**Background**

Anglers and owners of small open boats need to move slowly and quietly on lakes and slow rivers, often for hours. They want a hand-steered electric trolling motor that hangs on the boat's transom and runs from a 12 V battery. One person carries it to the water, fits it and takes it home.

**Goals**

- At least 180 N of static thrust at top speed, also once the motor is warm.
- At least four forward speeds, and reverse, chosen by feel with the steering hand.
- Steering to any heading. The heading stays when the hand lets go.
- The propeller's axis reaches at least 650 mm below the top of the transom. Depth is set by hand.
- The motor swings up by at least 80 degrees and can be held at angles no more than 20 degrees apart, for shallows, raked transoms and landing.
- The reach of the steering handle adjusts by at least 120 mm.
- Fitting and removal need no tools.

**Constraints**

- Transoms are 35 to 55 mm thick.
- The battery is a 12 V deep-cycle type with M8 studs. Its circuit allows 60 A.
- Mass is at most 11 kg, leads included.
- At any reach, the steering handle takes 150 N downward, and 100 N sideways while the lower end is caught.
- The motor works in fresh water, with spray, rain and strong sun.
- Volume is 30,000 a year. The factory cost should be about 110 US dollars.
- The maker's trade is moulded and metal marine fittings. Its toolroom can't build tools with many moving parts, and assembly is by hand with simple jigs.

**Design reasoning**

**Thrust from 60 A**

A warm winding loses some thrust, so I aim for 200 N cold. The ideal power for static thrust is T^1.5/√(2ρA). A 232 mm propeller needs 308 W, or about 410 W at the shaft if it reaches a figure of merit of 0.75. A 150 mm propeller would be handier, but even 180 N would take 540 W at the shaft. At 75% motor efficiency that is 720 W, the whole 60 A. The large propeller wins.

It has three blades that don't overlap when seen along the shaft, so a mould that opens in a straight line can release them.

**The motor goes under water**

A motor in the head would stay dry, but it would need a long shaft and bevel gears, which add noise, parts and weight at the top. I put the motor behind the nose, drive the propeller directly at about 1,200 rpm, and let the water cool it.

The armature is 62 mm across and 100 mm long, with 192 conductors. I estimate the flux at 2.35 mWb a pole, still to be tested. That gives 192 x 0.00235/2π = 0.072 N m/A, so 49 A makes 3.5 N m, and the back-voltage at 1,200 rpm is 9 V.

Rare-earth magnets would shrink the motor, but the cost aim rules them out. Two ferrite arcs, 6.7 mm thick, leave a 0.7 mm air gap. The steel shell closes their field. Half the flux, 1.2 mWb, crosses 6 x 126 mm of wall along the underside, which is 1.6 T. A 4 mm wall would see 2.4 T and saturate.

The brushes are 11 x 16 mm and carry 28 A/cm² at 49 A.

**Five speeds from one resistor**

A pulse controller would waste less battery at part speed, but it costs more and its electronics would need protection in a wet head. I use a tapped resistor of 0.2 + 0.4 ohm and a rotary switch. Linking the sections gives 0.6, 0.4, 0.2, 0.13 and 0 ohm. At an estimated 22 A on the third step, the 0.2 ohm section makes 22² x 0.2 = 97 W, against its 125 W rating. It is potted against the nose's wall, where the water takes the heat. Only four wires run up the column. Reverse swaps the poles.

**A column that is also the conduit**

At the deepest setting the propeller is 753 mm below the tilt hinge and 645 mm below the last support. The moment is 200 N x 0.645 m = 129 N m. A 30 x 3 mm tube of 6061-T6 sees 82 MPa, against a yield of 240. A 25 x 2 mm tube would see 167 MPa and leave the wire bundle only 0.1 mm a side. The same 30 mm tube in steel would add 1.2 kg, nearly all the mass margin, and would rust.

The column screws into a boss welded to the shell. Its foot squeezes a rubber plug round the wires.

**Tilt, depth and heading**

Tilt must hold 200 N x 0.753 m = 151 N m. Friction discs of 50 mm radius, with two faces at 0.2, would need 7.5 kN of clamping, too much for a hand knob. So a steel bar rises into notches in two quadrants. It works 96 mm from the hinge and carries 1,570 N, half on each side. Seven notches stand 15 degrees apart. A spring lifts the bar into place, and a lever pushes it out with about 10 N.

The carrier holds the column in three acetal liners. Two have 0.2 mm of play and take most of the thrust. The third sits in a slit collar, and a wing knob tightens it to hold the heading. A separate collar with its own knob sets the depth, so steering friction can be changed without losing it.

Two M12 screws clamp the transom. Their pads swivel, so they don't score the boat, and their handles fold for leverage.

**The steering hand's loads**

The hand's middle is 378 mm from the column with the grip in and 528 mm with it out. The tiller is a 20 x 3 mm aluminium tube. A slot guides the sliding grip, and at its inner end 150 N gives 50 N m and 118 MPa.

Sideways, 100 N makes 53 N m on the joint between head and column. An M6 cross bolt carries it into two thick pads in the head's socket: 53 N m/35.2 mm = 1,500 N on 34 mm², or 44 MPa. I allow 50 MPa in glass-filled polypropylene.

Twisting the grip turns the switch through eight detents, 30 degrees apart. A lug stops the twist at both ends.

**Processes at 30,000 a year**

- Bracket, carrier, nose and rear cap are die-cast A380, powder coated. The volume pays for the dies. They need draft, and stock where seats are machined.
- The head base is PP-GF30, and the cover is ASA for the sun. Both keep to walls of about 3 mm. The socket is bored after moulding, because the head would rock on a drafted one.
- Knobs, lever, handles, propeller and other loaded small parts are moulded in PA6-GF30. Liners are acetal.
- Column and tiller are sawn from extruded tube and machined, so their length needs no large tool.
- The shell is steel tube, bored for the magnets after welding so that distortion is cut away.
- Clamp screws, hinge pin, latch rod and through bolts are cold headed, which calls for small heads.
- Laminations, clamp pads and brush holders are stamped.

**Bought parts**

Switch, resistor, magnets, commutator, brushes, sintered bushes, needle thrust bearing, seals, fasteners, cable, a 60 A fuse and the two M8 wing nuts packed with the leads are bought.

**Order of assembly**

1. Weld and bore the shell, then glue in the magnets and wire guards.
2. Build the armature. Fit bushes, seals and brush board to the caps.
3. Set the armature in the rear cap with the brushes drawn back, slide on the shell, add the nose and tighten two through bolts.
4. Fit the plug and screw the column home over the wires. Fit the propeller.
5. Build the mount, then slide it and the depth collar onto the column.
6. Bolt on the head base, wire the switch, fit the tiller and close the cover.
7. Run the motor both ways, then pack it with the two wing nuts.

**Check against the brief**

- Thrust of 180 N: to be tested. I estimate 200 N cold and 185 N warm, which needs a very good propeller.
- 60 A: to be tested. I estimate 49 A at 12.0 V and 53 A on a freshly charged battery.
- M8 studs: met, the leads end in M8 ring terminals.
- Speeds: met, five forward and two reverse, with detents.
- Heading: it turns to any heading; holding it hands-off is to be tested. The friction liner grips only through its screw.
- Propeller depth: met, 732 mm below the transom's top. The nose reaches about 120 mm under the boat, so the hull's bottom limits how far the motor can be raised upright.
- Tilt: met, 90 degrees in steps of 15.
- Handle reach: met, 150 mm.
- Transoms of 35 to 55 mm: met. The saddle's flat takes a little over 60 mm.
- No tools for fitting: met at the transom, not yet at the battery. The transom screws must be tightened by hand only. Plain nuts on the battery's studs would need a spanner, so two M8 wing nuts are to come in the box with the leads; the model doesn't list them yet.
- Mass: estimated at 9.7 kg with full leads, to be weighed.
- 150 N downward: the tiller meets it at full reach, with 118 MPa against a yield of 240. The head's moulding is to be tested there.
- 100 N sideways: 44 of 50 MPa in bearing at full reach. That is the joint's limit, so it is to be tested, also when hot from the sun; if the pads give, they must be thickened.
- Fresh water and sun: to be tested. There is no anode, so salt water is excluded.
- Cost: not costed. Ferrite magnets, the resistor, plain-steel laminations and the moulded head serve it.
- Simple tools and hand assembly: not shown. The carrier's die needs cores from four sides, so the toolroom must confirm that it can build it, or the casting must be divided. The jig that guides the armature past the magnets has to be worked out.
- Quiet running for hours: not shown. The winding's steady temperature, brush wear and noise have to be measured.

I accept that the resistor wastes battery at part speed. Two other weak spots stay open. A dead stall at top speed, about 12 V/0.06 ohm = 200 A, can weaken the magnets' tips before the fuse blows, so a magnet grade that withstands it has to be chosen. With full thrust across at the deepest setting, the edge of the friction collar's slit may yield locally, so the wall round the slit's ends must be thickened.

Two more are needs that the design misses. They could hurt someone, so both must be put right before release:

- Nothing cuts out thermally if the propeller fouls at part speed: a stall on the third step draws 12 V/(0.2 + 0.06 ohm) = 46 A, too little for the fuse, and the resistor makes 423 W. A thermal cutout on it must break the motor's current until the switch is turned off. In the resistor's 0.2 ohm end it wouldn't do, because the second and fourth steps lead current past that end. It belongs in the minus brush's wire, where it must carry 53 A and still feel the resistor's heat. Its type, its room in the nose and the temperature at which it opens have to be worked out.
- Nothing breaks away on grounding, and the jolt can throw a standing angler. The tilt latch must let the lower end kick up, yet hold full reverse thrust and 150 N on the handle. The slope of the notches and the force of the spring have to be worked out for that; the load at which it lets go is to be tested.

The model doesn't have these changes yet: it still lacks the thermal cutout and a tilt latch that lets the lower end kick up.

design.py (build123d, millimetres) builds the pieces and their assembly, and ends with product, the parts list, where each made piece names the folder of its shop programs. Its other words: bodies: what moves as one, the first standing still; joins: how the copies of a body hold; joints: a tree, each at 0 in the pose drawn; stops: copies that meet at the end of a range; followers: pushed along until they touch; springs: their two ends; cables: drawn only; order: each copy with the way it comes from, and how far; show: about six seconds of the product at work; stands: false if it is held, hung or bolted down; mounted: what a wall, door or bench holds; carries: the load of its use; yearly: how many are made in a year; spec: the ratings, loads, sizes and flows of such a product; turn: leaves its place by turning. Part 1 of 3:

FILE: design.py
"""Transom-mount electric trolling motor, 12 V, 200 N."""
import functools
import math

from build123d import *


MOTOR_Z, HINGE_Z, COLLAR_Z, TILLER_Z = 116, 771, 901, 1083  # heights above the skeg's tip
DRAFT = 0.6
STOCK = 0.4  # on the castings' machined faces
CUT = Mode.SUBTRACT

# Lower unit: x from the column's axis
SHELL_D, SHELL_BORE, SHELL_AFT, SHELL_FORE, WIRE_HOLE = 88.9, 76.9, -35, 109, 24  # the wall is the magnets' yoke
SEAT_D, SEAT_L, SPIGOT_D, SPIGOT_L, CAP_BORE = 84, 9, 83.9, 8, 78.4
SEAT = [(SEAT_D + 1, 0), (SEAT_D, 1.5), (SEAT_D, SEAT_L)]  # diameter and depth of the seal's seat and its lead-in
GROOVE_D, GROOVE_AT, GROOVE_W = 81.6, 3, 2  # for an O-ring 81 x 1.5
BOSS_D, BOSS_FOOT_D, BOSS_TOP, BOSS_NECK, BOSS_FOOT = 37, 45, 75, 48, 37
BOSS = [(BOSS_D - 2, BOSS_TOP), (BOSS_D, BOSS_TOP - 1), (BOSS_D, BOSS_NECK), (BOSS_FOOT_D, BOSS_FOOT)]
CAP_L, CAP_AFT_D, CAP_FLOOR, CAP_WALL, CAP_HUB, SEAL_FACE = 63, 91, -55, 4, -29, -61  # x from the rear cap's shoulder
NOSE = [(0, SHELL_D / 2), (21, 42.5), (45, 34), (57, 26.5), (69, 13), (73, 0)]  # x from the nose's shoulder, radius
NOSE_ROOM = [(14, 38.8), (33, 35), (45, 29.5), (57, 21.5), (64, 13)]
NOSE_HUB, NOSE_LUG, NOSE_TAPPED, HUB_D = 5, 15, 11.5, 24
RESISTOR_X, RESISTOR_TABS = 26, [(17, 22), (-17, 22), (17, -22)]  # its tap, its 0.4 ohm end and its 0.2 ohm end
SKEG_T, RIB_PITCH = 5, 45
BOLT_R, BOLT_D, BOLT_L, BOLT_FLATS, BOLT_HEAD, BOLT_THREAD = 35.5, 5, 225, 8, 3.5, 20
POST_R, POST_ANGLE, POST_TOP = 30, 55, -23  # they carry the brush board
BUSH_D, BUSH_L, BUSH_FLANGE, SEAL_D, SEAL_W, SEAL_DEPTH = 16, 16, 3, 22, 7, 15.5
LEAD_IN, LEAD_IN_L = 0.6, 1.2  # at the mouths of the bushes' and seals' seats: wider by, and long
SHAFT_D, JOURNAL_D, SHAFT_AFT, SHAFT_STEP, SHAFT_FORE, DRIVE_PIN_X = 12, 10, -131, -116.8, 128, -110
SHOULDER_AFT, SHOULDER_FORE = -58.6, 106.6  # they leave 0.8 of end play
THRUST_D, THRUST_T = 24, 4  # needle thrust bearing AXK 1024 between two AS 1024 washers
JOURNAL, NUT_D, NUT_PITCH, RELIEF_ROOT, RELIEF_W, DRIVE_PIN_D, DRIVE_PIN_L = JOURNAL_D - 0.03, 8, 1.25, 6.2, 2, 4, 28
SHAFT_TAIL = [(NUT_D - 1.6, SHAFT_AFT), (NUT_D, SHAFT_AFT + 0.8), (NUT_D, SHAFT_STEP),
              (9.2, SHAFT_STEP), (JOURNAL, SHAFT_STEP + 1.5), (JOURNAL, SHOULDER_AFT), (SHAFT_D, SHOULDER_AFT)]
SHAFT_NOSE = [(JOURNAL - 2, SHAFT_FORE), (JOURNAL, SHAFT_FORE - 1), (JOURNAL, SHOULDER_FORE), (SHAFT_D, SHOULDER_FORE)]
CORE_X, CORE_D, CORE_BORE, LAMINATIONS, LAMINATION_T, SLOTS = -15, 62, 11.9, 100, 1, 12
SLOT = [(13.5, 1.9), (27.5, 5.6), (29.2, 1.25)]  # radius and half width of a winding slot
MAGNET_D, MAGNET_BORE, MAGNET_L, MAGNET_ARC = 76.8, 63.4, 116, 124
GUARD_R, GUARD_T, GUARD_ARC, TROUGH_ARC, GUARD_RIB = 31.8, 1, 55, 50, 5.5  # the troughs between the magnets keep the wires off the armature
WIRE_D, WIRE_GRID, WIRE_Y, WIRE_Z, WIRE_SQUEEZED = 4.4, (10, 13), 9, 34.5, 3.9  # 6 mm2
PLUG_D, PLUG_T, PLUG_Z, PLUG_SEAT_D, LEDGE_D = 27, 5, 46.5, 26, 22  # the column's foot squeezes it on a ledge in the boss
COMMUTATOR_D, COMMUTATOR_L = 28, 26
BOARD_D, BOARD_T, BRUSH_L, BRUSH_W, BRUSH_H, BRUSH_STOP = 76, 3.5, 14, 11, 16, 35  # 28 A/cm2 at full load
HOLDER_T, HOLDER_R, HOLDER_L, HOLDER_AT, HOLDER_W, RIVET_Y, BRUSH_PLAY = 0.6, 0.6, 19, 24.5, 30, 10, 0.1
RIVET_HOLE, PIGTAIL_D, PIGTAIL_AT, PIGTAIL_SLOT = 3.1, 3, 25, (16, 3.4)  # the slot lets a brush wear by 7
TAG_H, TAG_HOLE, TAG_PITCH, TAG_Z = 8, 3.3, 8, 4.8  # the holder's upturned edges, in whose holes wires and pigtails are soldered
BRUSH_SPRING_D, BRUSH_SPRING_WIRE = 9, 0.7
PROP_X, PROP_HUB_D, PROP_HUB_L, PROP_TAPER, PROP_WEB, PROP_POSE, BLADES = -99, 83, 34, 4, -18, 43, 3
# Blade stations: radius, skew angle, chord across, x of the leading and the trailing edge, thickness
BLADE = [(24, 0, 48, -7, -29, 4.8), (42, 2, 54, -8.5, -29, 4.6), (60, 7, 58, -14.5, -29.5, 4), (78, 14, 54, -19.5, -30, 3.2),
         (95, 23, 41, -25, -31.5, 2.4), (108, 31, 23, -29.3, -32.5, 1.7), (116, 38, 5, -32.4, -33, 1.1)]  # a pitch of 95
BLADE_EDGE, CAMBER, PROP_BORE, PIN_WALL = 0.9, 1 / 30, JOURNAL_D + 0.1, 2.5

# Column and collar
COLUMN_D, COLUMN_WALL, COLUMN_L, COLUMN_FOOT, COLUMN_THREAD, COLUMN_PITCH, CROSS_HOLE = 30, 3, 896, 51, 22, 1.5, 9
FOOT_D, RUN_OUT, BOSS_MOUTH_D, BOSS_MOUTH = 28, 3, 30.2, 71  # the thread ends inside the boss's mouth, which sealant fills
COLUMN_TOE = [(FOOT_D, 0), (FOOT_D, RUN_OUT), (COLUMN_D, RUN_OUT + 1)]
COLUMN_TIP = [(COLUMN_D - 2, COLUMN_L), (COLUMN_D, COLUMN_L - 3)]  # it spreads the liners
BOSS_SEATS = [(COLUMN_D - COLUMN_PITCH, COLUMN_FOOT), (PLUG_SEAT_D + 0.6, COLUMN_FOOT), (PLUG_SEAT_D, COLUMN_FOOT - 0.5), (PLUG_SEAT_D, PLUG_Z), (LEDGE_D, PLUG_Z)]
COLLAR_D, COLLAR_BORE, COLLAR_UP, COLLAR_DOWN, COLLAR_BOSS, COLLAR_PAD, COLLAR_PAD_W = 39, 30.5, 11, 39, 24, 20, 15
COLLAR_NUT_X, COLLAR_NUT_T, COLLAR_FLAT = 15.5, 3, 6.5  # moulded in against a flat in the bore, with the collar's wall behind it
KNOB_H, KNOB_W, KNOB_SEAT, DEPTH_BOLT_L, PINCH_BOLT_L = 13.5, 25, 5, 16, 30

# Carrier: z from the hinge pin
HINGE_X, HINGE_HOLE, RING_D, CARRIER_TOP, CARRIER_FOOT, CARRIER_HALF = 61, 8.2, 44.5, 70, -111, 20.5
PINCH_D, PINCH_X = 39, -1  # the friction collar is thickest at its ears
WINDOW, CHANNEL_HALF, SHELVES, SHELF_T, SHELF_FRONT = (-87, -11), 16, (-4.6, -42, -87), 4, 49
TIE_T, TIE_R = 6.5, 5  # the top shelf ties the side walls by the hinge: thick, and its front edge's radii
BRACE = [(39.5, -89.5), (44, -89.5), (44, -19), (47, -14.6), (63, -9.4), (58, 4.5), (49, 4.5), (39.5, -6)]  # a web from each hinge tube down to its wing
BRACE_Y, BRACE_DRAFT, BRACE_CORE, BRACE_CORE_D = 47, 1, (49, -5.5), 7
EAR_X, EAR_Z, EAR_HALF, EAR_BOSS, NUT_POCKET, SLIT_Z, SLIT_W = -31, 50.5, 7.5, 12.5, 2.5, 31, 3
SLIT_END_X, SLIT_END_D = -2.5, 5  # the cross slit ends in round holes
LINER_D, LINER_BORE, PINCHED_BORE, LINER_L, LINER_Z, PIP_D = 32.4, 30.2, 29.7, 18, (60.5, 2, -99), 4  # close, so that the rings carry the thrust and spare the friction collar
LATCH_X, BAR_TOP, BAR_W, BAR_H, BAR_L, BAR_PLAY, LATCH_STROKE = 40, -92, 8, 10, 115, 0.6, 10.6
ROD_D, ROD_TOP, ROD_L, ROD_NECK, ROD_COLLAR_D, ROD_COLLAR_H, ROD_THREAD, ROD_SLOT = 5, 6, 107, 11, 9.5, 3, 12, (0.8, 1.5)
LATCH_SPRING_L = ROD_TOP - ROD_NECK - ROD_COLLAR_H - SHELVES[1]
LEVER_T, LEVER_HALF, LEVER_SWING = 4.4, 13, 28

# Bracket, as it hangs on an upright transom: x and z from the hinge pin
TILT, TILT_STEP, NOTCHES, QUADRANT_R = 60, 15, 7, 103
CHEEK_Y, CHEEK_T, FLANGE_Y, ARM_Y, ARM_RIB, JAW_Y = 50, 7, 68, 26, 8, 72
ARM = [(-106, 32.5), (7, 14.5), (80, -6), (100, -19.5), (107, -41), (104, -60)]  # the top edge, from the stop horn to the eye
RIM = [(-110, 26.5), (7, 8), (78, -12.2), (95, -23.5), (100.5, -41), (97, -62)]  # the inner edge of its rim
JAW_X, JAW_FOOT, THROAT_Z, THROAT_X, THROAT_R, SADDLE_X, FLANGE_T = -7, -123, -20.5, 86, 24, 40, 5
SCREW_Z, EYE_D, EYE_L, ARM_END, ARM_DRAFT = -68, 22, 20, -70, 1.5
JAW_TOP, JAW_T, JAW_RIBS, JAW_RIB_PITCH = -30, 4, 4, 25
JAW_PEGS, PEG_D = [(y, z, grip) for y in (-28, 28) for z, grip in ((-16, 4.9), (-83, 4))], 5
PIN_D, PIN_GROOVE, PIN_GROOVE_D, PIN_GROOVE_W, PIN_L = 8, 114.9, 7, 1, 118.5
PIN = [(0, -2), (9, -2), (10.5, -1.2), (10.5, 0), (PIN_D, 0), (PIN_D, PIN_L - 0.6), (PIN_D - 1.2, PIN_L), (0, PIN_L)]
SCREW_X, SCREW_D, SCREW_PITCH, SCREW_L, TANG_W, TANG_T, TANG_L, TANG_HOLE = 65.5, 12, 1.75, 103, 9.6, 5, 17, 12.2
CLAMP_TRAVEL = (-21, 61)  # from the eye to the jaw
TIP_D, TIP_NECK, PEEN_D, PEEN_H = 6, 1.8, 8.5, 1.4  # the tip is peened over, and leaves the pad loose
PAD_D, PAD_T, PAD_H, PAD_HOLE = 29, 1.5, 4, 6.4
HANDLE_L, HANDLE_ROOT_R, HANDLE_W, HANDLE_T, HANDLE_GAP, HANDLE_EYE, HANDLE_EYE_D, HANDLE_FOLD = 74, 8, 30, 14.4, 5.4, 61.5, 16.5, 112

# Head: x from the column's axis, z from the tiller's. Rows: x, half width, bottom, seam, top
HEAD = [(-74, 6, -19, -17, -15), (-72, 15, -21.5, -16.5, -10), (-68, 24, -25, -15.5, -1), (-61, 33, -28.5, -14, 14),
        (-52, 40, -31.5, -12, 28), (-39, 46, -35, -9, 33.5), (-21, 51, -38.5, -5.5, 35.5), (0, 54, -41, -2, 35.5),
        (22, 54, -42, 0.5, 33), (44, 50, -41, 2.5, 28.5), (65, 42, -37.5, 3.5, 24), (86, 34.5, -32, 4.5, 21),
        (108, 29.5, -27.5, 5, 19.5), (133, 26, -24, 5, 18), (160, 23.5, -22, 5, 17.5)]
BELLY = [(-22, -65, 72, 47), (-44, -48, 58, 39)]  # z, aft end, fore end, half width
FUNNEL = [(-34, -40, 65, 38), (-59, -35, 51, 32), (-78, -28.5, 36, 26.5), (-94, -22.5, 23, 22.5)]
WALL, RIB_T, MOUTH_X, MOUTH_D = 3, 2, 158, 23.5
CROWN_X, CROWN_L, CROWN_W, CROWN_H, PIP_X = 15, 114, 46, 1, 151  # the cover's raised panel, and the pip by its mouth
SKIRT_T, LIP_T, LAP_H, LAP_PLAY, LAP_END = 1.3, 1.25, 2.2, 0.2, 149  # the cover's skirt laps over the base's lip
SWITCH_RIB_Y, DRAIN_D, DRAIN_H = 14, 3, 11
DRAINS = [(22.5, 0), (-15, -SWITCH_RIB_Y), (-15, SWITCH_RIB_Y)]  # through the ribs' feet, so that each drains two wells
SOCKET_D, SOCKET_BORE, SOCKET_FLOOR, SOCKET_SLOT = 36.5, 30.2, -20, 6.2
SOCKET_FLATS, SOCKET_PAD_W, FLAT_DROP = 41, 14, 6.5  # two pads carry the cross bolt: across their flats, wide, and how far below it the flats are measured
FLUTE_X, FLUTE_W, FLUTE_TOP = 17.5, 7, -40  # they core out the pads from the socket's bore
WIRE_WAY, BRIDGE_X = (18, 24, 7), 13  # beside the wires' way the socket's floor bridges the bolt's slots
CROSS_BOLT_L, BOLT_WAY_END, BOLT_WAY_DROP = 50, 69.5, 5.3  # the cross bolt's head needs this room as it is fed in
WASHER_D, WASHER_HOLE, WASHER_T = 12, 6.4, 1.6  # ISO 7089 M6
COVER_SCREWS = [(x, side * y) for x, y in ((110, 21.3), (-53, 14)) for side in (-1, 1)]
PILLAR_D, PILLAR_TOP, PILLAR_SEAT = 10.4, 5.1, 1.1
SADDLES, SADDLE_Y, SADDLE_W, SADDLE_T, SADDLE_FOOT, SADDLE_BORE, CRADLE_T, PILOT_D = (67, 128), 16.5, 14, 3, 4.4, 20.2, 2.8, 2.9
TOWER_D, TOWER_PILOT, TOWER_DEPTH, GIRDER_X = 8.4, 3.4, 17, 40  # two girders run through the saddles' towers
HEEL_X, HEEL_T = -14.5, 2.6  # the tiller's end runs between the column's socket and a rib of the cover
SWITCH_X, SWITCH_L, SWITCH_W, SWITCH_FLOAT, SPINDLE_D, SPINDLE_FLAT = -34, 22, 40, 0.4, 8, 3  # it floats, and so takes only torque
SPEED_STEP, REVERSE, FORWARD = 30, 2, 5
TAB_X, TAB_W, TAB_T, TAB_L, TERMINAL_Z, FLAG_W, FLAG_Y = 5, 9.5, 1.2, 12, (-12, -3, 6), 12, 15.5  # DIN 46244 tabs
RELIEF_X, RELIEF_Z, RELIEF_D, RELIEF_PANEL = 83, -28.5, 15.9, 2.5
LEAD_D, LEAD_CORE, LEAD_DROP, LEAD_L = 6, 4.8, 23, 140  # the leads are 1.2 m long and drawn short
FUSE_D, FUSE_L = 15, 44  # in the plus lead

# Tiller: x from the column's axis
TILLER_D, TILLER_WALL, TILLER_AFT, TILLER_L, TILLER_PLAY = 20, 3, -18, 430, 0.3
CLIP_ROOT, CLIP_W, FRICTION_X, FRICTION_ROOT, FRICTION_W = 19, 1.3, 400, 16.7, 2.6  # the friction ring is squeezed by a tenth
CLIPS = [SADDLES[0] + side * (SADDLE_W / 2 + 0.2 + CLIP_W / 2) - CLIP_W / 2 for side in (-1, 1)]  # on both sides of the aft saddle
KEY_X, KEY_D, KEY_L, KEY_SLOT, EXTENSION, COUPLER_L, COUPLER_PIN = 196, 4, 28, 4.2, 150, 24, 3
LUG_T, LUG_W, LUG_R, LUG_SWING = 4.4, 10, 19, (REVERSE + FORWARD) * SPEED_STEP / 2  # the coupler's lug ends the twist both ways
GRIP_D, INDEX_X, INDEX_L, INDEX_WALL, GRIP_L = 40, 168, 15, 2, 245
TUBE_D, TUBE_L, GRIP_BORE, KEY_HOLE = 30, 255, 29, 3.9  # the grip is stretched over the tube


def slope(degrees):
    return math.tan(math.radians(degrees))


def upright(x, y):
    return Axis((x, y, 0), (0, 0, 1))


def across(x, z):
    return Axis((x, 0, z), (0, 1, 0))


def lengthwise(y, z):
    return Axis((0, y, z), (1, 0, 0))


def turned(axis, points, mode=Mode.ADD):
    """A revolved feature; points are (diameter, place along the axis)."""
    plane = Plane(axis.position, z_dir=axis.direction)
    revolve(Face(Wire.make_polygon([plane.from_local_coords((d / 2, 0, at)) for d, at in points])), axis, mode=mode)


def boss(axis, d, start, end, draft=0, mode=Mode.ADD):
    """A round feature that is d across at its start and narrows by the draft."""
    turned(axis, [(0, start), (d, start), (d - 2 * abs(end - start) * slope(draft), end), (0, end)], mode)


def hole(axis, d, start, end, draft=0):
    """A round hole that is d across at its start and widens by the draft."""
    boss(axis, d, start, end, -draft, CUT)


def seat(d, mouth, floor):
    """A bore along x for a bush or a seal, with its lead-in."""
    turned(Axis.X, [(0, mouth), (d + LEAD_IN, mouth), (d, mouth + math.copysign(LEAD_IN_L, floor - mouth)), (d, floor), (0, floor)], CUT)


def groove(axis, root, start, end):
    turned(axis, [(root, start), (2 * root, start), (2 * root, end), (root, end)], CUT)


def drafted(sketch, depth, angle, mode=Mode.ADD, both=False):
    """A sketch extruded along its normal, which narrows by the draft angle."""
    face = sketch.face()
    for end in (depth, -depth)[:1 + both]:
        pull = face.normal_at() * math.copysign(1, end)
        solid = Solid.extrude(face, pull * abs(end))
        sides = [side for side in solid.faces() if abs(side.normal_at().dot(pull)) < 0.5]
        add(solid.draft(sides, Plane(face.center(), z_dir=pull), angle) if angle else solid, mode=mode)


def slab(plane, u, v, depth, draft=0, mode=Mode.ADD):
    """A rectangular feature between u[0] and u[1], v[0] and v[1] on the plane, that narrows by the draft."""
    with BuildSketch(plane) as outline:
        with Locations((sum(u) / 2, sum(v) / 2)):
            Rectangle(abs(u[1] - u[0]), abs(v[1] - v[0]))
    drafted(outline.sketch, depth, draft, mode)


def ring(bore, d, length):
    with BuildPart() as part:
        boss(Axis.Z, d, 0, length)
        hole(Axis.Z, bore, 0, length)
    return part.part


# ---------------------------------------------------------------- lower unit

def make_shell():
    with BuildPart() as shell:
        boss(Axis.X, SHELL_D, SHELL_AFT, SHELL_FORE)
        hole(Axis.X, SHELL_BORE, SHELL_AFT, SHELL_FORE)
        for end, way in ((SHELL_AFT, 1), (SHELL_FORE, -1)):
            turned(Axis.X, [(d, end + way * depth) for d, depth in [(0, 0), *SEAT, (0, SEAT_L)]], CUT)
        hole(Axis.Z, WIRE_HOLE, 0, SHELL_D)
    return shell.part


def make_column_boss():
    with BuildPart() as part:
        turned(Axis.Z, [(0, BOSS_TOP), *BOSS, (0, BOSS_FOOT)])
        hole(Axis.Z, BOSS_MOUTH_D, BOSS_MOUTH, BOSS_TOP)
        hole(Axis.Z, COLUMN_D, COLUMN_FOOT + RUN_OUT, BOSS_MOUTH)  # M30 x 1.5
        turned(Axis.Z, [(0, BOSS_MOUTH), (BOSS_SEATS[0][0], BOSS_MOUTH), *BOSS_SEATS, (LEDGE_D, 0), (0, 0)], CUT)
        hole(Axis.X, SHELL_D, -BOSS_D, BOSS_D)
    return part.part


def spigot(way, stock):
    """A cap's spigot, which points along way: as cast if it has stock, else with its O-ring groove."""
    root, end, land = SPIGOT_D + 2 * stock, SPIGOT_L + stock, GROOVE_AT + GROOVE_W
    if stock:
        outline = [(SHELL_D, 0), (SHELL_D - 0.1, 2 * stock), (root, 2 * stock), (root - 0.2, end)]
    else:
        outline = [(root, 0), (root, GROOVE_AT), (GROOVE_D, GROOVE_AT), (GROOVE_D, land), (root, land), (root, end - 0.5), (root - 1, end)]
    turned(Axis.X, [(d, way * at) for d, at in [(0, 0), *outline, (0, end)]])


def nose_room(stock=0):
    with BuildPart() as lug:
        boss(lengthwise(0, BOLT_R), 10, NOSE_LUG, NOSE[2][0], -DRAFT)
    with BuildPart() as room:
        with BuildSketch():
            with BuildLine():
                Spline(*NOSE_ROOM, tangents=((1, -0.04), (0.5, -1)))
                Polyline(NOSE_ROOM[-1], (NOSE_HUB - stock, HUB_D / 2), (NOSE_HUB - stock, 0), (-10, 0), (-10, CAP_BORE / 2), NOSE_ROOM[0])
            make_face()
        revolve(axis=Axis.X)
        add([lug.part, lug.part.rotate(Axis.X, 180)], mode=CUT)
    return room.part


def make_nose_cone(stock=0):
    """With stock: the casting before it is machined."""
    with BuildPart() as rib:
        with BuildSketch():
            with BuildLine():
                ThreePointArc((-19, 0), (0, 4.5), (19, 0))
                Line((-19, 0), (19, 0))
            make_face()
        revolve(axis=Axis.X)
    with BuildPart() as nose:
        with BuildSketch():
            with BuildLine():
                Spline(*NOSE, tangents=((1, -0.03), (0, -1)))
                Polyline(NOSE[-1], (0, 0), NOSE[0])
            make_face()
        revolve(axis=Axis.X)
        add([Rot(angle, 0, 0) * Location((35, 0, 35.2), (0, 21, 0)) * Rot(-90, 0, 0) * rib.part for angle in range(0, 360, RIB_PITCH)])
        spigot(-1, stock)
        add(nose_room(stock), mode=CUT)
        boss(Axis.X, BUSH_D - 0.5, 0, 68, 1, CUT)
        for z in (-BOLT_R, BOLT_R):
            boss(lengthwise(0, z), 3.7, NOSE_LUG, NOSE_LUG + 18, DRAFT, CUT)
            if not stock:
                hole(lengthwise(0, z), 4.2, NOSE_LUG, NOSE_LUG + NOSE_TAPPED + 3)
                hole(lengthwise(0, z), BOLT_D, NOSE_LUG, NOSE_LUG + NOSE_TAPPED)  # M5
        if not stock:
            seat(BUSH_D, NOSE_HUB, NOSE_HUB + BUSH_L)
    return nose.part

POSTS = [(side * POST_R * math.cos(math.radians(POST_ANGLE)), side * POST_R * math.sin(math.radians(POST_ANGLE))) for side in (-1, 1)]

def make_rear_cap(stock=0):
    """With stock: the casting before it is machined."""
    floor = CAP_FLOOR + CAP_WALL
    with BuildPart() as skeg:
        with BuildSketch(Plane.XZ) as outline:
            with BuildLine():
                ThreePointArc((-55, -40), (-52, -80), (-57, -MOTOR_Z))
                Line((-57, -MOTOR_Z), (-38, -MOTOR_Z))
                ThreePointArc((-38, -MOTOR_Z), (-18, -80), (-5, -40))
                Line((-5, -40), (-55, -40))
            make_face()
            fillet(outline.vertices().group_by(Axis.Y)[0], 6)
        extrude(amount=SKEG_T / 2, both=True)
        fillet(skeg.faces().filter_by(Axis.Y).edges().filter_by(lambda e: e.center().Z < -41), 2)
    with BuildPart() as rib:
        with BuildSketch():
            SlotCenterPoint((20, 0), (40, 0), 10)
            split(bisect_by=Plane.XZ)
        revolve(axis=Axis.X)
    with BuildPart() as cap:
        turned(Axis.X, [(0, 0), (SHELL_D, 0), (CAP_AFT_D, 1 - CAP_L), (CAP_AFT_D - 2, -CAP_L), (0, -CAP_L)])
        add(skeg.part)
        add([Rot(angle, 0, 0) * Location((-52, 0, 41.5), (0, 3, 0)) * rib.part for angle in range(0, 360, RIB_PITCH) if angle != 180])
        spigot(1, stock)
        turned(Axis.X, [(0, 10), (CAP_BORE, 10), (CAP_BORE - 1.2, floor), (SEAL_D + 8, floor), (SEAL_D + 7.5, floor + 8),
                        (HUB_D + 0.5, floor + 11), (HUB_D, CAP_HUB + stock), (0, CAP_HUB + stock)], CUT)
        turned(Axis.X, [(0, -CAP_L), (85, -CAP_L), (84.5, CAP_FLOOR), (SEAL_D + 8, CAP_FLOOR), (SEAL_D + 7.5, SEAL_FACE), (0, SEAL_FACE)], CUT)
        hole(Axis.X, SEAL_D - 1, SEAL_FACE + SEAL_DEPTH, SEAL_FACE, 1)
        hole(Axis.X, BUSH_D - 1.1, SEAL_FACE + SEAL_DEPTH, 0, 1)
        for y, z in POSTS:
            boss(lengthwise(y, z), 8.5, POST_TOP, floor, -1)
            boss(lengthwise(y, z), 3.5, POST_TOP, POST_TOP - 13, DRAFT, CUT)
        for z in (-BOLT_R, BOLT_R):
            hole(lengthwise(0, z), BOLT_D + 0.4, CAP_FLOOR, floor, DRAFT)
        if not stock:
            seat(BUSH_D, CAP_HUB, SEAL_FACE)
            seat(SEAL_D, SEAL_FACE, SEAL_FACE + SEAL_DEPTH)
    return cap.part


def make_through_bolt():
    with BuildPart() as bolt:
        with BuildSketch():
            RegularPolygon(BOLT_FLATS / 2, 6, major_radius=False)
        extrude(amount=BOLT_HEAD)
        boss(Axis.Z, BOLT_D, 0, -BOLT_L)  # M5 at the tip
    return bolt.part


def make_armature_shaft():
    with BuildPart() as shaft:
        turned(Axis.X, [(0, SHAFT_AFT), *SHAFT_TAIL, *SHAFT_NOSE[::-1], (0, SHAFT_FORE)])
        groove(Axis.X, RELIEF_ROOT, SHAFT_STEP - RELIEF_W, SHAFT_STEP)  # behind the M8 thread
        hole(upright(DRIVE_PIN_X, 0), DRIVE_PIN_D + 0.1, -JOURNAL_D, JOURNAL_D)
    return shaft.part


def lamination_slot():
    half = [*SLOT, (CORE_D / 2 + 2, SLOT[-1][1])]
    return [(r, -w) for r, w in half] + half[::-1]


def make_lamination():
    with BuildPart() as lamination:
        with BuildSketch():
            Circle(CORE_D / 2)
            Circle(CORE_BORE / 2, mode=CUT)
            with PolarLocations(0, SLOTS):
                Polygon(*lamination_slot(), align=None, mode=CUT)
        extrude(amount=LAMINATION_T)
    return lamination.part


def make_winding():  # twelve coils of 8 turns, two wires in hand, 0.039 ohm; wound on the stack and drawn as one body
    stack, tangs = LAMINATIONS * LAMINATION_T, SHOULDER_AFT + COMMUTATOR_L - CORE_X
    half = [(r - 0.3 * k, w - 0.35) for (r, w), k in zip(SLOT[:2], (-1, 1))]  # slot liners lie round the coils
    with BuildPart() as winding:
        with BuildSketch(Plane.XY.offset(-1)):
            with PolarLocations(0, SLOTS):
                Polygon(*[(r, -w) for r, w in half], *half[::-1], align=None)
        extrude(amount=stack + 2)
        turned(Axis.Z, [(20, stack + 0.5), (56, stack + 0.5), (54, stack + 10), (46, stack + 16), (20, stack + 14)])
        turned(Axis.Z, [(20, -0.5), (56, -0.5), (54, -10), (46, -16), (32, tangs), (27, tangs), (20, -14)])
    return winding.part


def make_commutator():
    with BuildPart() as part:
        boss(Axis.Z, COMMUTATOR_D, 0, COMMUTATOR_L)
        chamfer(part.edges().sort_by(Axis.Z)[0], 2)  # leads the brushes on
        boss(Axis.Z, COMMUTATOR_D + 4, COMMUTATOR_L - 3, COMMUTATOR_L)
        hole(Axis.Z, SHAFT_D, 0, COMMUTATOR_L)
        with PolarLocations(COMMUTATOR_D / 2 + 1, SLOTS):
            Box(4, 0.6, 2 * COMMUTATOR_L, mode=CUT)
    return part.part


def sector(inner, outer, arc):
    """A part of a tube as long as the magnets, which lies on +x."""
    with BuildPart() as part:
        with BuildSketch(Plane.XZ):
            with Locations((inner, 0)):
                Rectangle(outer - inner, MAGNET_L, align=(Align.MIN, Align.CENTER))
        revolve(axis=Axis.Z, revolution_arc=arc)
    return part.part.rotate(Axis.Z, -arc / 2)


def make_magnet():
    return sector(MAGNET_BORE / 2, MAGNET_D / 2, MAGNET_ARC)


def guard_hollow():
    """The trough, less two ribs that hold a through bolt and so set the caps and brushes square to the magnets."""
    with BuildPart() as hollow:
        add(sector(GUARD_R + GUARD_T, MAGNET_D, TROUGH_ARC))
        for side in (-1, 1):
            slab(Plane.YZ.offset(GUARD_R + 0.5), (side * (BOLT_D / 2 + 0.2), side * (BOLT_D / 2 + 1.3)), (1 - MAGNET_L / 2, MAGNET_L / 2 - 1), GUARD_RIB, DRAFT, CUT)
    return hollow.part


def make_wire_guard():
    with BuildPart() as guard:
        add(sector(GUARD_R, MAGNET_D / 2, GUARD_ARC))
        add(guard_hollow(), mode=CUT)
    return guard.part


def make_wire_plug():
    with BuildPart() as plug:
        with BuildSketch():
            Circle(PLUG_D / 2)
            with GridLocations(*WIRE_GRID, 2, 2):
                Circle(WIRE_SQUEEZED / 2, mode=CUT)
        extrude(amount=PLUG_T)
    return plug.part


def make_brush_board():
    with BuildPart() as board:
        with BuildSketch():
            Circle(BOARD_D / 2)
            Circle(COMMUTATOR_D / 2 + 2, mode=CUT)
            with Locations((0, -BOLT_R), (0, BOLT_R)):
                Circle(4, mode=CUT)
            with Locations(*POSTS):
                Circle(2.25, mode=CUT)
            with GridLocations(2 * HOLDER_AT, 2 * RIVET_Y, 2, 2):
                Circle(RIVET_HOLE / 2, mode=CUT)
        extrude(amount=BOARD_T, taper=DRAFT)
        for side in (-1, 1):  # the springs bear on these
            slab(Plane.XY.offset(BOARD_T), (side * BRUSH_STOP, side * (BRUSH_STOP + 2.5)), (-5, 5), BRUSH_H - 2, DRAFT)
    return board.part


def make_brush_holder():
    w, h, edge = BRUSH_W / 2 + BRUSH_PLAY + HOLDER_T / 2, BRUSH_H + 2 * BRUSH_PLAY + HOLDER_T / 2, (HOLDER_W - HOLDER_T) / 2
    half = [(w, h), (w, HOLDER_T / 2), (edge, HOLDER_T / 2), (edge, TAG_H)]
    with BuildPart() as holder:
        with BuildSketch(Plane.YZ):
            with BuildLine():
                FilletPolyline(*[(-y, z) for y, z in half[::-1]], *half, radius=HOLDER_R + HOLDER_T / 2)
            trace(line_width=HOLDER_T)
        extrude(amount=HOLDER_L / 2, both=True)
        with BuildSketch():
            SlotOverall(*PIGTAIL_SLOT)
            with Locations((0, -RIVET_Y), (0, RIVET_Y)):
                Circle(RIVET_HOLE / 2)
        extrude(amount=2 * h, mode=CUT)
        for side in (-1, 1):
            for x in (-TAG_PITCH / 2, TAG_PITCH / 2):
                hole(across(x, TAG_Z), TAG_HOLE, side * RIVET_Y, side * HOLDER_W)
    return holder.part


def make_brush():
    with BuildPart() as brush:
        slab(Plane.XY, (COMMUTATOR_D / 2 - 2, COMMUTATOR_D / 2 + BRUSH_L), (-BRUSH_W / 2, BRUSH_W / 2), BRUSH_H)
        chamfer(brush.edges().filter_by(Axis.X), 0.5)
        hole(Axis.Z, COMMUTATOR_D, 0, BRUSH_H)
    return brush.part


def make_resistor():
    with BuildPart() as resistor:
        add(Pos(-0.3, 0, 0) * nose_room())  # it lies against the nose's wall, which the water cools
        split(bisect_by=Plane.YZ.offset(RESISTOR_X))
        for z, d in ((0, HUB_D + 3), (-BOLT_R, 11.5), (BOLT_R, 11.5)):
            hole(lengthwise(0, z), d, 0, NOSE[-1][0])
        with Locations(*[(RESISTOR_X - 3, y, z) for y, z in RESISTOR_TABS]):
            Box(6, 6.3, 0.8)
    return resistor.part


def make_bush():
    with BuildPart() as bush:
        boss(Axis.Z, BUSH_D + 6, 0, BUSH_FLANGE)
        boss(Axis.Z, BUSH_D, 0, BUSH_FLANGE - BUSH_L)
        hole(Axis.Z, JOURNAL_D, -BUSH_L, BUSH_L)
    return bush.part


def make_shaft_seal():
    with BuildPart() as seal:
        turned(Axis.Z, [(13, 0), (SEAL_D, 0), (SEAL_D, SEAL_W), (19, SEAL_W), (19, 2), (14, 2), (15, 6.5), (13, 6.5), (JOURNAL_D - 0.4, 5), (13, 2)])
    return seal.part


def blade_plane(r, skew):
    """The plane of a blade's section: u along the shaft, v toward the leading edge."""
    return Plane(Rot(skew, 0, 0) * Pos(0, 0, r))


def blade_line(chord, lead, trail, thick=0, side=0, past=0):
    """A blade section's fore (1) or aft (-1) face, or its cambered middle line, which may run past the edges."""
    end = 1 + 2 * past / chord
    return Spline(*[((lead + trail + u * (lead - trail) + side * t) / 2 + CAMBER * chord * (1 - u * u), u * chord / 2)
                    for u, t in ((-end, BLADE_EDGE), (0, thick), (end, BLADE_EDGE))])


def make_propeller_hub():
    aft = PROP_HUB_D / 2 - PROP_HUB_L * slope(PROP_TAPER)
    with BuildPart() as hub:
        with BuildSketch() as section:
            Polygon((0, PROP_HUB_D / 2), (-PROP_HUB_L, aft), (-PROP_HUB_L, 15), (PROP_WEB, 14.3), (PROP_WEB, 0), (0, 0), align=None)
            fillet(section.vertices().group_by(Axis.X)[0].sort_by(Axis.Y)[-1], 5)
        revolve(axis=Axis.X)
    return hub.part


def blade_shadow():
    """All that lies ahead of one blade's middle surface."""
    with BuildPart() as shadow:
        for r, skew, chord, lead, trail, _ in BLADE:
            with BuildSketch(blade_plane(r + (r == BLADE[-1][0]), skew)):
                with BuildLine():
                    middle = blade_line(chord, lead, trail, past=2)
                    Polyline(middle @ 0, (5, -chord / 2 - 2), (5, chord / 2 + 2), middle @ 1)
                make_face()
        loft()
    return shadow.part


def make_propeller(stock=0):
    """With stock: the moulding, whose bore is still shut by the gate's web."""
    waist = PROP_HUB_D - 2 * PROP_HUB_L * slope(PROP_TAPER)
    turns = [Rot(k * 360 / BLADES, 0, 0) for k in range(BLADES)]
    with BuildPart() as blade:
        for r, skew, chord, lead, trail, thick in BLADE:
            with BuildSketch(blade_plane(r, skew)):
                with BuildLine():
                    faces = [blade_line(chord, lead, trail, thick, side) for side in (-1, 1)]
                    for end in (0, 1):
                        Line(faces[0] @ end, faces[1] @ end)
                make_face()
        loft()
    with BuildPart() as step:  # ahead of each blade the hub is stepped in, to leave the mould forward
        add(blade_shadow())
        boss(Axis.X, waist + 0.5, -PROP_HUB_L, 10, DRAFT, CUT)
    with BuildPart() as propeller:
        add(make_propeller_hub())
        add([turn * step.part for turn in turns], mode=CUT)
        add([turn * blade.part for turn in turns])
        turned(Axis.X, [(0, 0), (waist - 6, 0), (waist - 7, 5.5 - PROP_HUB_L), (waist - 11, 3.5 - PROP_HUB_L), (37, 3.5 - PROP_HUB_L),
                        (35.5, PROP_WEB + 4), (20, PROP_WEB + 4), (19.7, -3), (0, -3)], CUT)
        across_pin, along_pin, pin = DRIVE_PIN_D / 2 + 0.05, DRIVE_PIN_L / 2 + 0.15, DRIVE_PIN_X - PROP_X
        slab(Plane.YZ.offset(-4), (-across_pin - PIN_WALL, across_pin + PIN_WALL), (-along_pin - PIN_WALL, along_pin + PIN_WALL), PROP_WEB + 7, -DRAFT)
        slab(Plane.YZ.offset(pin), (-across_pin, across_pin), (-along_pin, along_pin), -pin, -DRAFT, CUT)  # this pocket shuts the drive pin in
        hole(upright(pin, 0), DRIVE_PIN_D, -along_pin, along_pin)  # and beds it
        if stock:
            boss(Axis.X, PROP_BORE - stock, 0, PROP_WEB + 2.5, DRAFT, CUT)
        else:
            hole(Axis.X, PROP_BORE, 0, PROP_WEB)
    return propeller.part


# ---------------------------------------------------------------- column and mount

def make_column():
    with BuildPart() as column:
        turned(Axis.Z, [(0, 0), *COLUMN_TOE, *COLUMN_TIP[::-1], (0, COLUMN_L)])  # M30 x 1.5 at the foot
        hole(Axis.Z, COLUMN_D - 2 * COLUMN_WALL, 0, COLUMN_L)
        hole(lengthwise(0, COLUMN_L - CROSS_HOLE), SOCKET_SLOT, -COLUMN_D, COLUMN_D)
    return column.part


COLLAR_NUT = Location((COLLAR_NUT_X, 0, 0), (0, 90, 0))


def make_depth_collar():
    with BuildPart() as collar:
        for end in (COLLAR_UP, -COLLAR_DOWN):
            boss(Axis.Z, COLLAR_D, 0, end, DRAFT)
        fillet(collar.faces().filter_by(Axis.Z).edges(), 1)
        for end in (COLLAR_UP - 1.5, -COLLAR_UP):
            slab(Plane.XY, (10, COLLAR_PAD), (-COLLAR_PAD_W / 2, COLLAR_PAD_W / 2), end, DRAFT)
        boss(Axis.X, 13, 0, COLLAR_BOSS)
        for end in (COLLAR_UP, -COLLAR_DOWN):
            hole(Axis.Z, COLLAR_BORE, -COLLAR_FLAT, end, DRAFT)
        slab(Plane.XY.offset(-COLLAR_FLAT), (0, COLLAR_NUT_X), (-5.4, 5.4), 2 * COLLAR_FLAT, mode=CUT)
        slab(Plane.XY.offset(COLLAR_FLAT), (0, COLLAR_NUT_X), (-5.4, 5.4), COLLAR_UP, -DRAFT, CUT)
        hole(Axis.X, 6.4, 0, COLLAR_BOSS)
        add(COLLAR_NUT * make_thin_nut(), mode=CUT)
    return collar.part


def make_knob():
    with BuildPart() as knob:
        with BuildSketch(Plane.XZ) as wings:
            Polygon((-KNOB_W / 2, 0.5), (KNOB_W / 2, 0.5), (KNOB_W / 2 - 1.5, KNOB_H), (1.5 - KNOB_W / 2, KNOB_H), align=None)
            fillet(wings.vertices(), 2)
        extrude(amount=2.2, both=True)
        turned(Axis.Z, [(0, 0), (12, 0), (15, KNOB_SEAT - 1), (15, KNOB_H - 3), (11, KNOB_H - 1), (0, KNOB_H - 0.7)])
        add(Pos(0, 0, KNOB_SEAT) * make_hex_bolt(DEPTH_BOLT_L), mode=CUT)
    return knob.part


def carrier_window():
    """The opening between the carrier's two rings."""
    with BuildPart() as window:
        slab(Plane.YZ.offset(18), (-RING_D, RING_D), WINDOW, -2 * RING_D, -1)
        with BuildSketch(Plane.XY.offset(CARRIER_FOOT)):
            Circle(LINER_D / 2 + 1)
            with Locations((3 - RING_D, 0)):
                Rectangle(2 * RING_D, 2 * RING_D)
        extrude(amount=-CARRIER_FOOT, mode=Mode.INTERSECT)
    return window.part


def carrier_channel():
    """The room for the lever and the latch rod, between the shelves."""
    with BuildPart() as channel:
        slab(Plane.YZ.offset(SHELF_FRONT), (-CHANNEL_HALF - 0.3, CHANNEL_HALF + 0.3), (-60, 0), 60, -DRAFT)
        fillet(channel.edges().filter_by(Axis.Z).group_by(Axis.X)[0], TIE_R)
        for floor, top in zip(SHELVES, (20, SHELVES[0] - TIE_T, SHELVES[1] - SHELF_T)):
            slab(Plane.YZ.offset(10), (-CHANNEL_HALF, CHANNEL_HALF), (floor + 0.3, top - 0.3), 100, -DRAFT)
    return channel.part


def carrier_brace():
    """The web that holds the near hinge tube against the thrust, whichever way the motor is steered."""
    with BuildPart() as brace:
        with BuildSketch(Plane.XZ.offset(CARRIER_HALF)) as outline:
            Polygon(*BRACE, align=None)
            fillet(outline.vertices(), 2)
        drafted(outline.sketch, BRACE_Y - CARRIER_HALF, BRACE_DRAFT)
        hole(across(*BRACE_CORE), BRACE_CORE_D, -CARRIER_HALF, -BRACE_Y, BRACE_DRAFT)
    return brace.part


def carrier_cores():
    """The liners' two seats as they are cast, the upper with the friction collar's slit."""
    with BuildPart() as cores:
        for mouth, end in ((CARRIER_FOOT, WINDOW[0] + 2), (CARRIER_TOP, WINDOW[1] - 2)):
            boss(Axis.Z, LINER_D - 2 * STOCK, mouth, end, DRAFT)
        slab(Plane.XY.offset(SLIT_Z), (-RING_D, 0), (-SLIT_W / 2, SLIT_W / 2), CARRIER_TOP, -DRAFT)
    return cores.solids().sort_by(Axis.Z)

def make_carrier(stock=0):
    """With stock: the casting before it is bored and drilled."""
    slot, roof = BAR_W / 2 + BAR_PLAY / 2, SHELVES[2] - SHELF_T
    front, nose, brace = HINGE_X - 13.5, HINGE_X + 12.5, carrier_brace()
    with BuildPart() as carrier:
        with BuildSketch(Plane.XZ):
            Polygon((8, -108), (front, -108), (front, -15), (HINGE_X + 5, -9), (nose, 0), (nose, 9),
                    (HINGE_X - 5, 9), (HINGE_X - 9, 5.5), (8, 5.5), align=None)
        extrude(amount=CARRIER_HALF, both=True, taper=DRAFT)
        add([brace, brace.mirror(Plane.XZ)])
        for side in (-1, 1):  # wings that guide the latch bar, and the hinge tubes
            slab(Plane.XZ, (LATCH_X - 8.5, LATCH_X + 8.5), (-104, SHELVES[2] - 0.2), side * (CHEEK_Y - 0.5), DRAFT)
            boss(across(HINGE_X, 0), 15, side * CHANNEL_HALF, side * (CHEEK_Y + 0.3), DRAFT)
            hole(across(HINGE_X, 0), 6.8 if stock else HINGE_HOLE, side * 10, side * FLANGE_Y, DRAFT * bool(stock))
        add(carrier_channel(), mode=CUT)
        slab(Plane.XY.offset(roof), (19, LATCH_X - 8.5), (-CHANNEL_HALF, CHANNEL_HALF), -25, -DRAFT, CUT)
        slab(Plane.XY.offset(roof), (LATCH_X - slot, LATCH_X + slot), (-FLANGE_Y, FLANGE_Y), -25, -DRAFT, CUT)
        turned(Axis.Z, [(0, CARRIER_FOOT), (RING_D - 3, CARRIER_FOOT), (RING_D - 1, CARRIER_FOOT + 1), (RING_D, WINDOW[0] - 2), (RING_D, 18),
                        (PINCH_D - 1, SLIT_Z), (0, SLIT_Z)])
        boss(upright(PINCH_X, 0), PINCH_D, SLIT_Z, CARRIER_TOP)
        add(carrier_window(), mode=CUT)
        with BuildSketch(Plane.XZ):
            with Locations((EAR_X + 7, EAR_Z)):
                RectangleRounded(30, 17, 3)
        extrude(amount=EAR_HALF, both=True, taper=1)
        boss(across(EAR_X, EAR_Z), 13, EAR_HALF - 1, EAR_BOSS, 1)  # stands the knob clear of the collar
        with BuildSketch(Plane.XZ.offset(EAR_HALF)):
            with Locations((EAR_X, EAR_Z)):
                RegularPolygon(5.1, 6, major_radius=False)
        extrude(amount=-NUT_POCKET, mode=CUT)
        for side in (-1, 1):  # the friction collar is slit across and along
            hole(across(EAR_X, EAR_Z), 6.4, 0, side * EAR_BOSS, DRAFT)
            slab(Plane.XZ, (-RING_D, SLIT_END_X), (SLIT_Z - SLIT_W / 2, SLIT_Z + SLIT_W / 2), side * RING_D / 2, -DRAFT, CUT)
            hole(across(SLIT_END_X, SLIT_Z), SLIT_END_D, 0, side * RING_D / 2, DRAFT)
        add(carrier_cores(), mode=CUT)
        if not stock:
            hole(Axis.Z, LINER_D, CARRIER_FOOT, CARRIER_TOP)
            hole(upright(LATCH_X, 0), ROD_D + 0.5, CARRIER_FOOT, 0)
            hole(upright(LATCH_X, 0), ROD_COLLAR_D + 1, SHELVES[0] - 2 * SHELF_T, 0)
            for z in LINER_Z:
                hole(across(0, z), PIP_D, -RING_D, RING_D)
    return carrier.part


def make_liner(bore=LINER_BORE, d=LINER_D):
    with BuildPart() as liner:
        for side in (-1, 1):
            boss(Axis.Z, d, 0, side * LINER_L / 2, DRAFT)
        boss(Axis.Y, PIP_D - 0.2, -LINER_D / 2 - 0.6, LINER_D / 2 + 0.6)
        for side in (-1, 1):
            hole(Axis.Z, bore, 0, side * LINER_L / 2, DRAFT)
            slab(Plane.XY, (-LINER_D, 0), (-2.5, 2.5), side * LINER_L / 2, -DRAFT, CUT)
    return liner.part


def make_friction_liner():
    """As moulded: the column spreads it until it fills its seat, where the friction screw squeezes it."""
    return make_liner(PINCHED_BORE, LINER_D - COLUMN_D + PINCHED_BORE)


def make_tilt_lever():
    with BuildPart() as lever:
        with BuildSketch(Plane.XZ):  # paddle
            with BuildLine():
                FilletPolyline((-5, 4), (-8.5, 20), (-13, 53), (0.5, 65), radius=24)
                offset(amount=LEVER_T / 2)
            make_face()
        extrude(amount=LEVER_HALF, both=True, taper=DRAFT)
        with BuildSketch(Plane.XZ):  # foot, on the latch rod
            SlotCenterPoint((-14, 9.6), (-20.5, ROD_TOP + LEVER_T / 2), LEVER_T)
        extrude(amount=LEVER_HALF - 1, both=True, taper=DRAFT)
        with BuildSketch(Plane.XZ):  # heel, which rests on the carrier
            Polygon((1, 6), (5, 6), (5, 8.7), (12, 8.7), (12, 12.5), (1, 12.5), align=None)
        extrude(amount=CHANNEL_HALF - 1, both=True, taper=DRAFT)
        for side in (-1, 1):
            slab(Plane.XZ, (6, 12.3), (8.7, 12.7), side * CARRIER_HALF, DRAFT)
            boss(Axis.Y, 15, 0, side * CHANNEL_HALF, DRAFT)
        with BuildSketch(Plane.XZ):  # gusset
            Polygon((-21, 8.5), (-3, 5), (-6, 18), (-7, 48), (-4, 59), (-9, 54), (-11, 33), (-19, 15), (-24.5, 14.5), (-26, 10), align=None)
        extrude(amount=1.6, both=True)
        for side in (-1, 1):
            hole(Axis.Y, HINGE_HOLE, 0, side * CHANNEL_HALF, DRAFT)
    return lever.part


def make_latch_rod():
    with BuildPart() as rod:
        boss(Axis.Z, ROD_D, 0, -ROD_L)  # M5 at the tip
        boss(Axis.Z, ROD_COLLAR_D, -ROD_NECK, -ROD_NECK - ROD_COLLAR_H)
        slab(Plane.XY, (-ROD_D, ROD_D), (-ROD_SLOT[0] / 2, ROD_SLOT[0] / 2), -ROD_SLOT[1], mode=CUT)  # for a screwdriver
    return rod.part


def make_latch_bar():
    with BuildPart() as bar:
        Box(BAR_W, BAR_L, BAR_H, align=(Align.CENTER, Align.CENTER, Align.MAX))
        hole(Axis.Z, ROD_D, 0, -BAR_H)  # M5
    return bar.part


def make_latch_spring():
    return ring(6.5, 8.5, LATCH_SPRING_L)


def make_brush_spring():
    return ring(BRUSH_SPRING_D - 2 * BRUSH_SPRING_WIRE, BRUSH_SPRING_D, BRUSH_STOP - COMMUTATOR_D / 2 - BRUSH_L)


JAW = Location((JAW_X - (THROAT_Z - JAW_TOP) * slope(DRAFT), 0, JAW_TOP), (0, DRAFT, 0))  # on the back plate's drafted face


def between_cheeks():
    """The room between the bracket's cheeks, which widens up and down from the clamp screws."""
    far = CHEEK_Y + 150 * slope(DRAFT)
    with BuildPart() as room:
        with BuildSketch(Plane.YZ):
            with Locations((0, SCREW_Z)):
                Polygon((CHEEK_Y, 0), (far, 150), (-far, 150), (-CHEEK_Y, 0), (-far, -150), (far, -150), align=None)
        extrude(amount=150, both=True)
    return room.part


def between_arms():
    with BuildPart() as room:
        slab(Plane.XY.offset(ARM_END - 1), (SADDLE_X, 2 * THROAT_X), (-ARM_Y, ARM_Y), -ARM_END, -1)
    return room.part


def make_clamp_bracket(stock=0):
    """With stock: the casting before it is drilled and tapped."""
    foot, wrist = JAW_X - (THROAT_Z - JAW_FOOT) * slope(DRAFT), THROAT_X + (THROAT_Z - ARM_END) * slope(ARM_DRAFT)
    back, saddle, mid = JAW_X - FLANGE_T, THROAT_Z + FLANGE_T, FLANGE_T / 2
    notch = (LATCH_X - HINGE_X - BAR_W / 2 - BAR_PLAY / 2, LATCH_X - HINGE_X + BAR_W / 2 + BAR_PLAY / 2)
    tip, heel = PolarLine((0, 0), QUADRANT_R, 168) @ 1, PolarLine((0, 0), QUADRANT_R, 260) @ 1
    with BuildSketch(Plane.XZ.offset(CHEEK_Y)) as flange:  # back plate, saddle and the arms' flanges
        Polygon((foot, JAW_FOOT), (JAW_X, THROAT_Z), (THROAT_X, THROAT_Z), (wrist, ARM_END), (wrist + FLANGE_T, ARM_END),
                (THROAT_X + FLANGE_T, saddle), (back, saddle), (back - 0.6, SCREW_Z), (back, JAW_FOOT), align=None)
        for x, z, r in ((JAW_X, THROAT_Z, 9), (back, saddle, 14), (THROAT_X, THROAT_Z, THROAT_R), (THROAT_X + FLANGE_T, saddle, THROAT_R + FLANGE_T)):
            fillet(flange.vertices().sort_by_distance((x, z, 0))[0], r)
    with BuildSketch(Plane.XZ.offset(CHEEK_Y)) as side:
        with BuildLine():
            ThreePointArc(heel, (-QUADRANT_R, 0), tip)
            Polyline(tip, (ARM[0][0], tip.Y), ARM[0])
            ThreePointArc(*ARM[:3])
            ThreePointArc(*ARM[2:5])
            Polyline(*ARM[4:], (THROAT_X + 3, ARM[-1][1]), (THROAT_X + mid, THROAT_Z + mid),
                     (JAW_X - mid, THROAT_Z + mid), (foot - mid, JAW_FOOT + 1), heel)
        make_face()
        for x, r in ((JAW_X, 9 + mid), (THROAT_X, THROAT_R + mid)):
            fillet(side.vertices().sort_by_distance((x, THROAT_Z, 0))[0], r)
    with BuildSketch(Plane.XZ.offset(CHEEK_Y + CHEEK_T)) as panel:
        Circle(QUADRANT_R - 13)
        Polygon((-15, 11), (-110, 25.5), (-110, -110), (-15, -110), align=None, mode=Mode.INTERSECT)
        fillet(panel.vertices(), 8)
    with BuildSketch(Plane.XZ.offset(CHEEK_Y + CHEEK_T)) as recess:
        with BuildLine():
            ThreePointArc(*RIM[:3])
            ThreePointArc(*RIM[2:5])
            Polyline(*RIM[4:], (RIM[-1][0], 2 * SCREW_Z), (RIM[0][0], 2 * SCREW_Z), RIM[0])
        make_face()
    with BuildPart() as rib:  # inboard on the arm
        with BuildSketch(Plane.XZ) as web:
            with BuildLine():
                ThreePointArc((30, 9), (55, 2.3), ARM[2])
                ThreePointArc(*ARM[2:5])
                Polyline(ARM[4], (ARM[4][0] + 0.5, SCREW_Z), (THROAT_X + 3, SCREW_Z), (THROAT_X + mid, THROAT_Z + mid), (4, THROAT_Z + mid), (30, 9))
            make_face()
            fillet(web.vertices().sort_by_distance((THROAT_X + mid, THROAT_Z + mid, 0))[0], THROAT_R + mid)
        extrude(amount=CHEEK_Y)
        slab(Plane.XY.offset(SCREW_Z), (0, 2 * THROAT_X), (-ARM_Y - 1.5, -ARM_Y - 1.5 - ARM_RIB), 90, DRAFT, Mode.INTERSECT)
    with BuildPart() as cheek:
        drafted(side.sketch, FLANGE_Y - CHEEK_Y, 1)
        drafted(recess.sketch, FLANGE_Y - CHEEK_Y, -1, CUT)
        with BuildSketch():  # the rim runs out toward the horn
            Polygon((30, -JAW_Y), (-50, -CHEEK_Y - CHEEK_T), (-120, -CHEEK_Y - CHEEK_T), (-120, -JAW_Y), align=None)
        extrude(amount=40, mode=CUT)
        drafted(panel.sketch, -1.8, 20, CUT)
        for k in range(NOTCHES):
            slab(Plane.XZ.offset(CHEEK_Y).rotated((0, k * TILT_STEP, 0)), notch, (BAR_TOP, BAR_TOP - 16), CHEEK_T, -1, CUT)
        add(between_cheeks(), mode=CUT)
        drafted(flange.sketch, JAW_Y - CHEEK_Y, 1)
        slab(Plane.XZ.offset(FLANGE_Y), (-30, 2 * THROAT_X), (JAW_TOP, 0), 10, -30, CUT)
        slab(Plane.XZ.offset(FLANGE_Y), (SADDLE_X, 2 * THROAT_X), (2 * SCREW_Z, 0), 10, mode=CUT)
    with BuildPart() as eyes:
        for y in (-CHEEK_Y, CHEEK_Y):
            turned(lengthwise(y, SCREW_Z), [(0, THROAT_X), (EYE_D, THROAT_X), (EYE_D, THROAT_X + EYE_L), (0, THROAT_X + EYE_L + 0.5)])
        split(bisect_by=Plane((THROAT_X, 0, THROAT_Z), z_dir=(1, 0, slope(ARM_DRAFT))))
    with BuildPart() as bracket:
        extrude(flange.sketch, 2 * CHEEK_Y, dir=(0, 1, 0))
        add(between_arms(), mode=CUT)
        add([cheek.part, cheek.part.mirror(Plane.XZ), rib.part, rib.part.mirror(Plane.XZ), eyes.part])
        for way in (-1, 1):
            hole(lengthwise(way * CHEEK_Y, SCREW_Z), 8.8 if stock else SCREW_D, THROAT_X + 3 * bool(stock), THROAT_X + EYE_L + 1, bool(stock))  # M12
            hole(Axis.Y, 7.1 if stock else HINGE_HOLE, way * CHEEK_Y, way * FLANGE_Y, bool(stock))
        for y, z, _ in JAW_PEGS * (not stock):
            hole(lengthwise(y, z).located(JAW), PEG_D, -2 * FLANGE_T, 1)
    return bracket.part


def make_jaw_pad():
    height = JAW_TOP - JAW_FOOT
    with BuildPart() as pad:
        slab(Plane.YZ, (-JAW_Y, JAW_Y), (-height, 0), JAW_T, 2)
        for k in range(JAW_RIBS):
            z = 2 - height + k * JAW_RIB_PITCH
            slab(Plane.YZ.offset(JAW_T), (0.3 - JAW_Y, JAW_Y - 0.3), (z - 1.5, z + 1.5), 1.8, 25)
        for y, z, grip in JAW_PEGS:  # barbed, and pulled through the back plate
            turned(lengthwise(y, z), [(0, 0), (PEG_D + 0.3, 0), (PEG_D + 0.3, -grip), (PEG_D + 1.3, -grip - 0.3), (PEG_D - 1.5, -grip - 3), (0, -grip - 3)])
    return pad.part


def make_hinge_pin():
    with BuildPart() as pin:
        turned(Axis.Z, PIN)
        groove(Axis.Z, PIN_GROOVE_D, PIN_GROOVE, PIN_GROOVE + PIN_GROOVE_W)  # for a DIN 6799 clip
    return pin.part


TIP_L = TIP_NECK + PEEN_H * (PEEN_D / TIP_D) ** 2
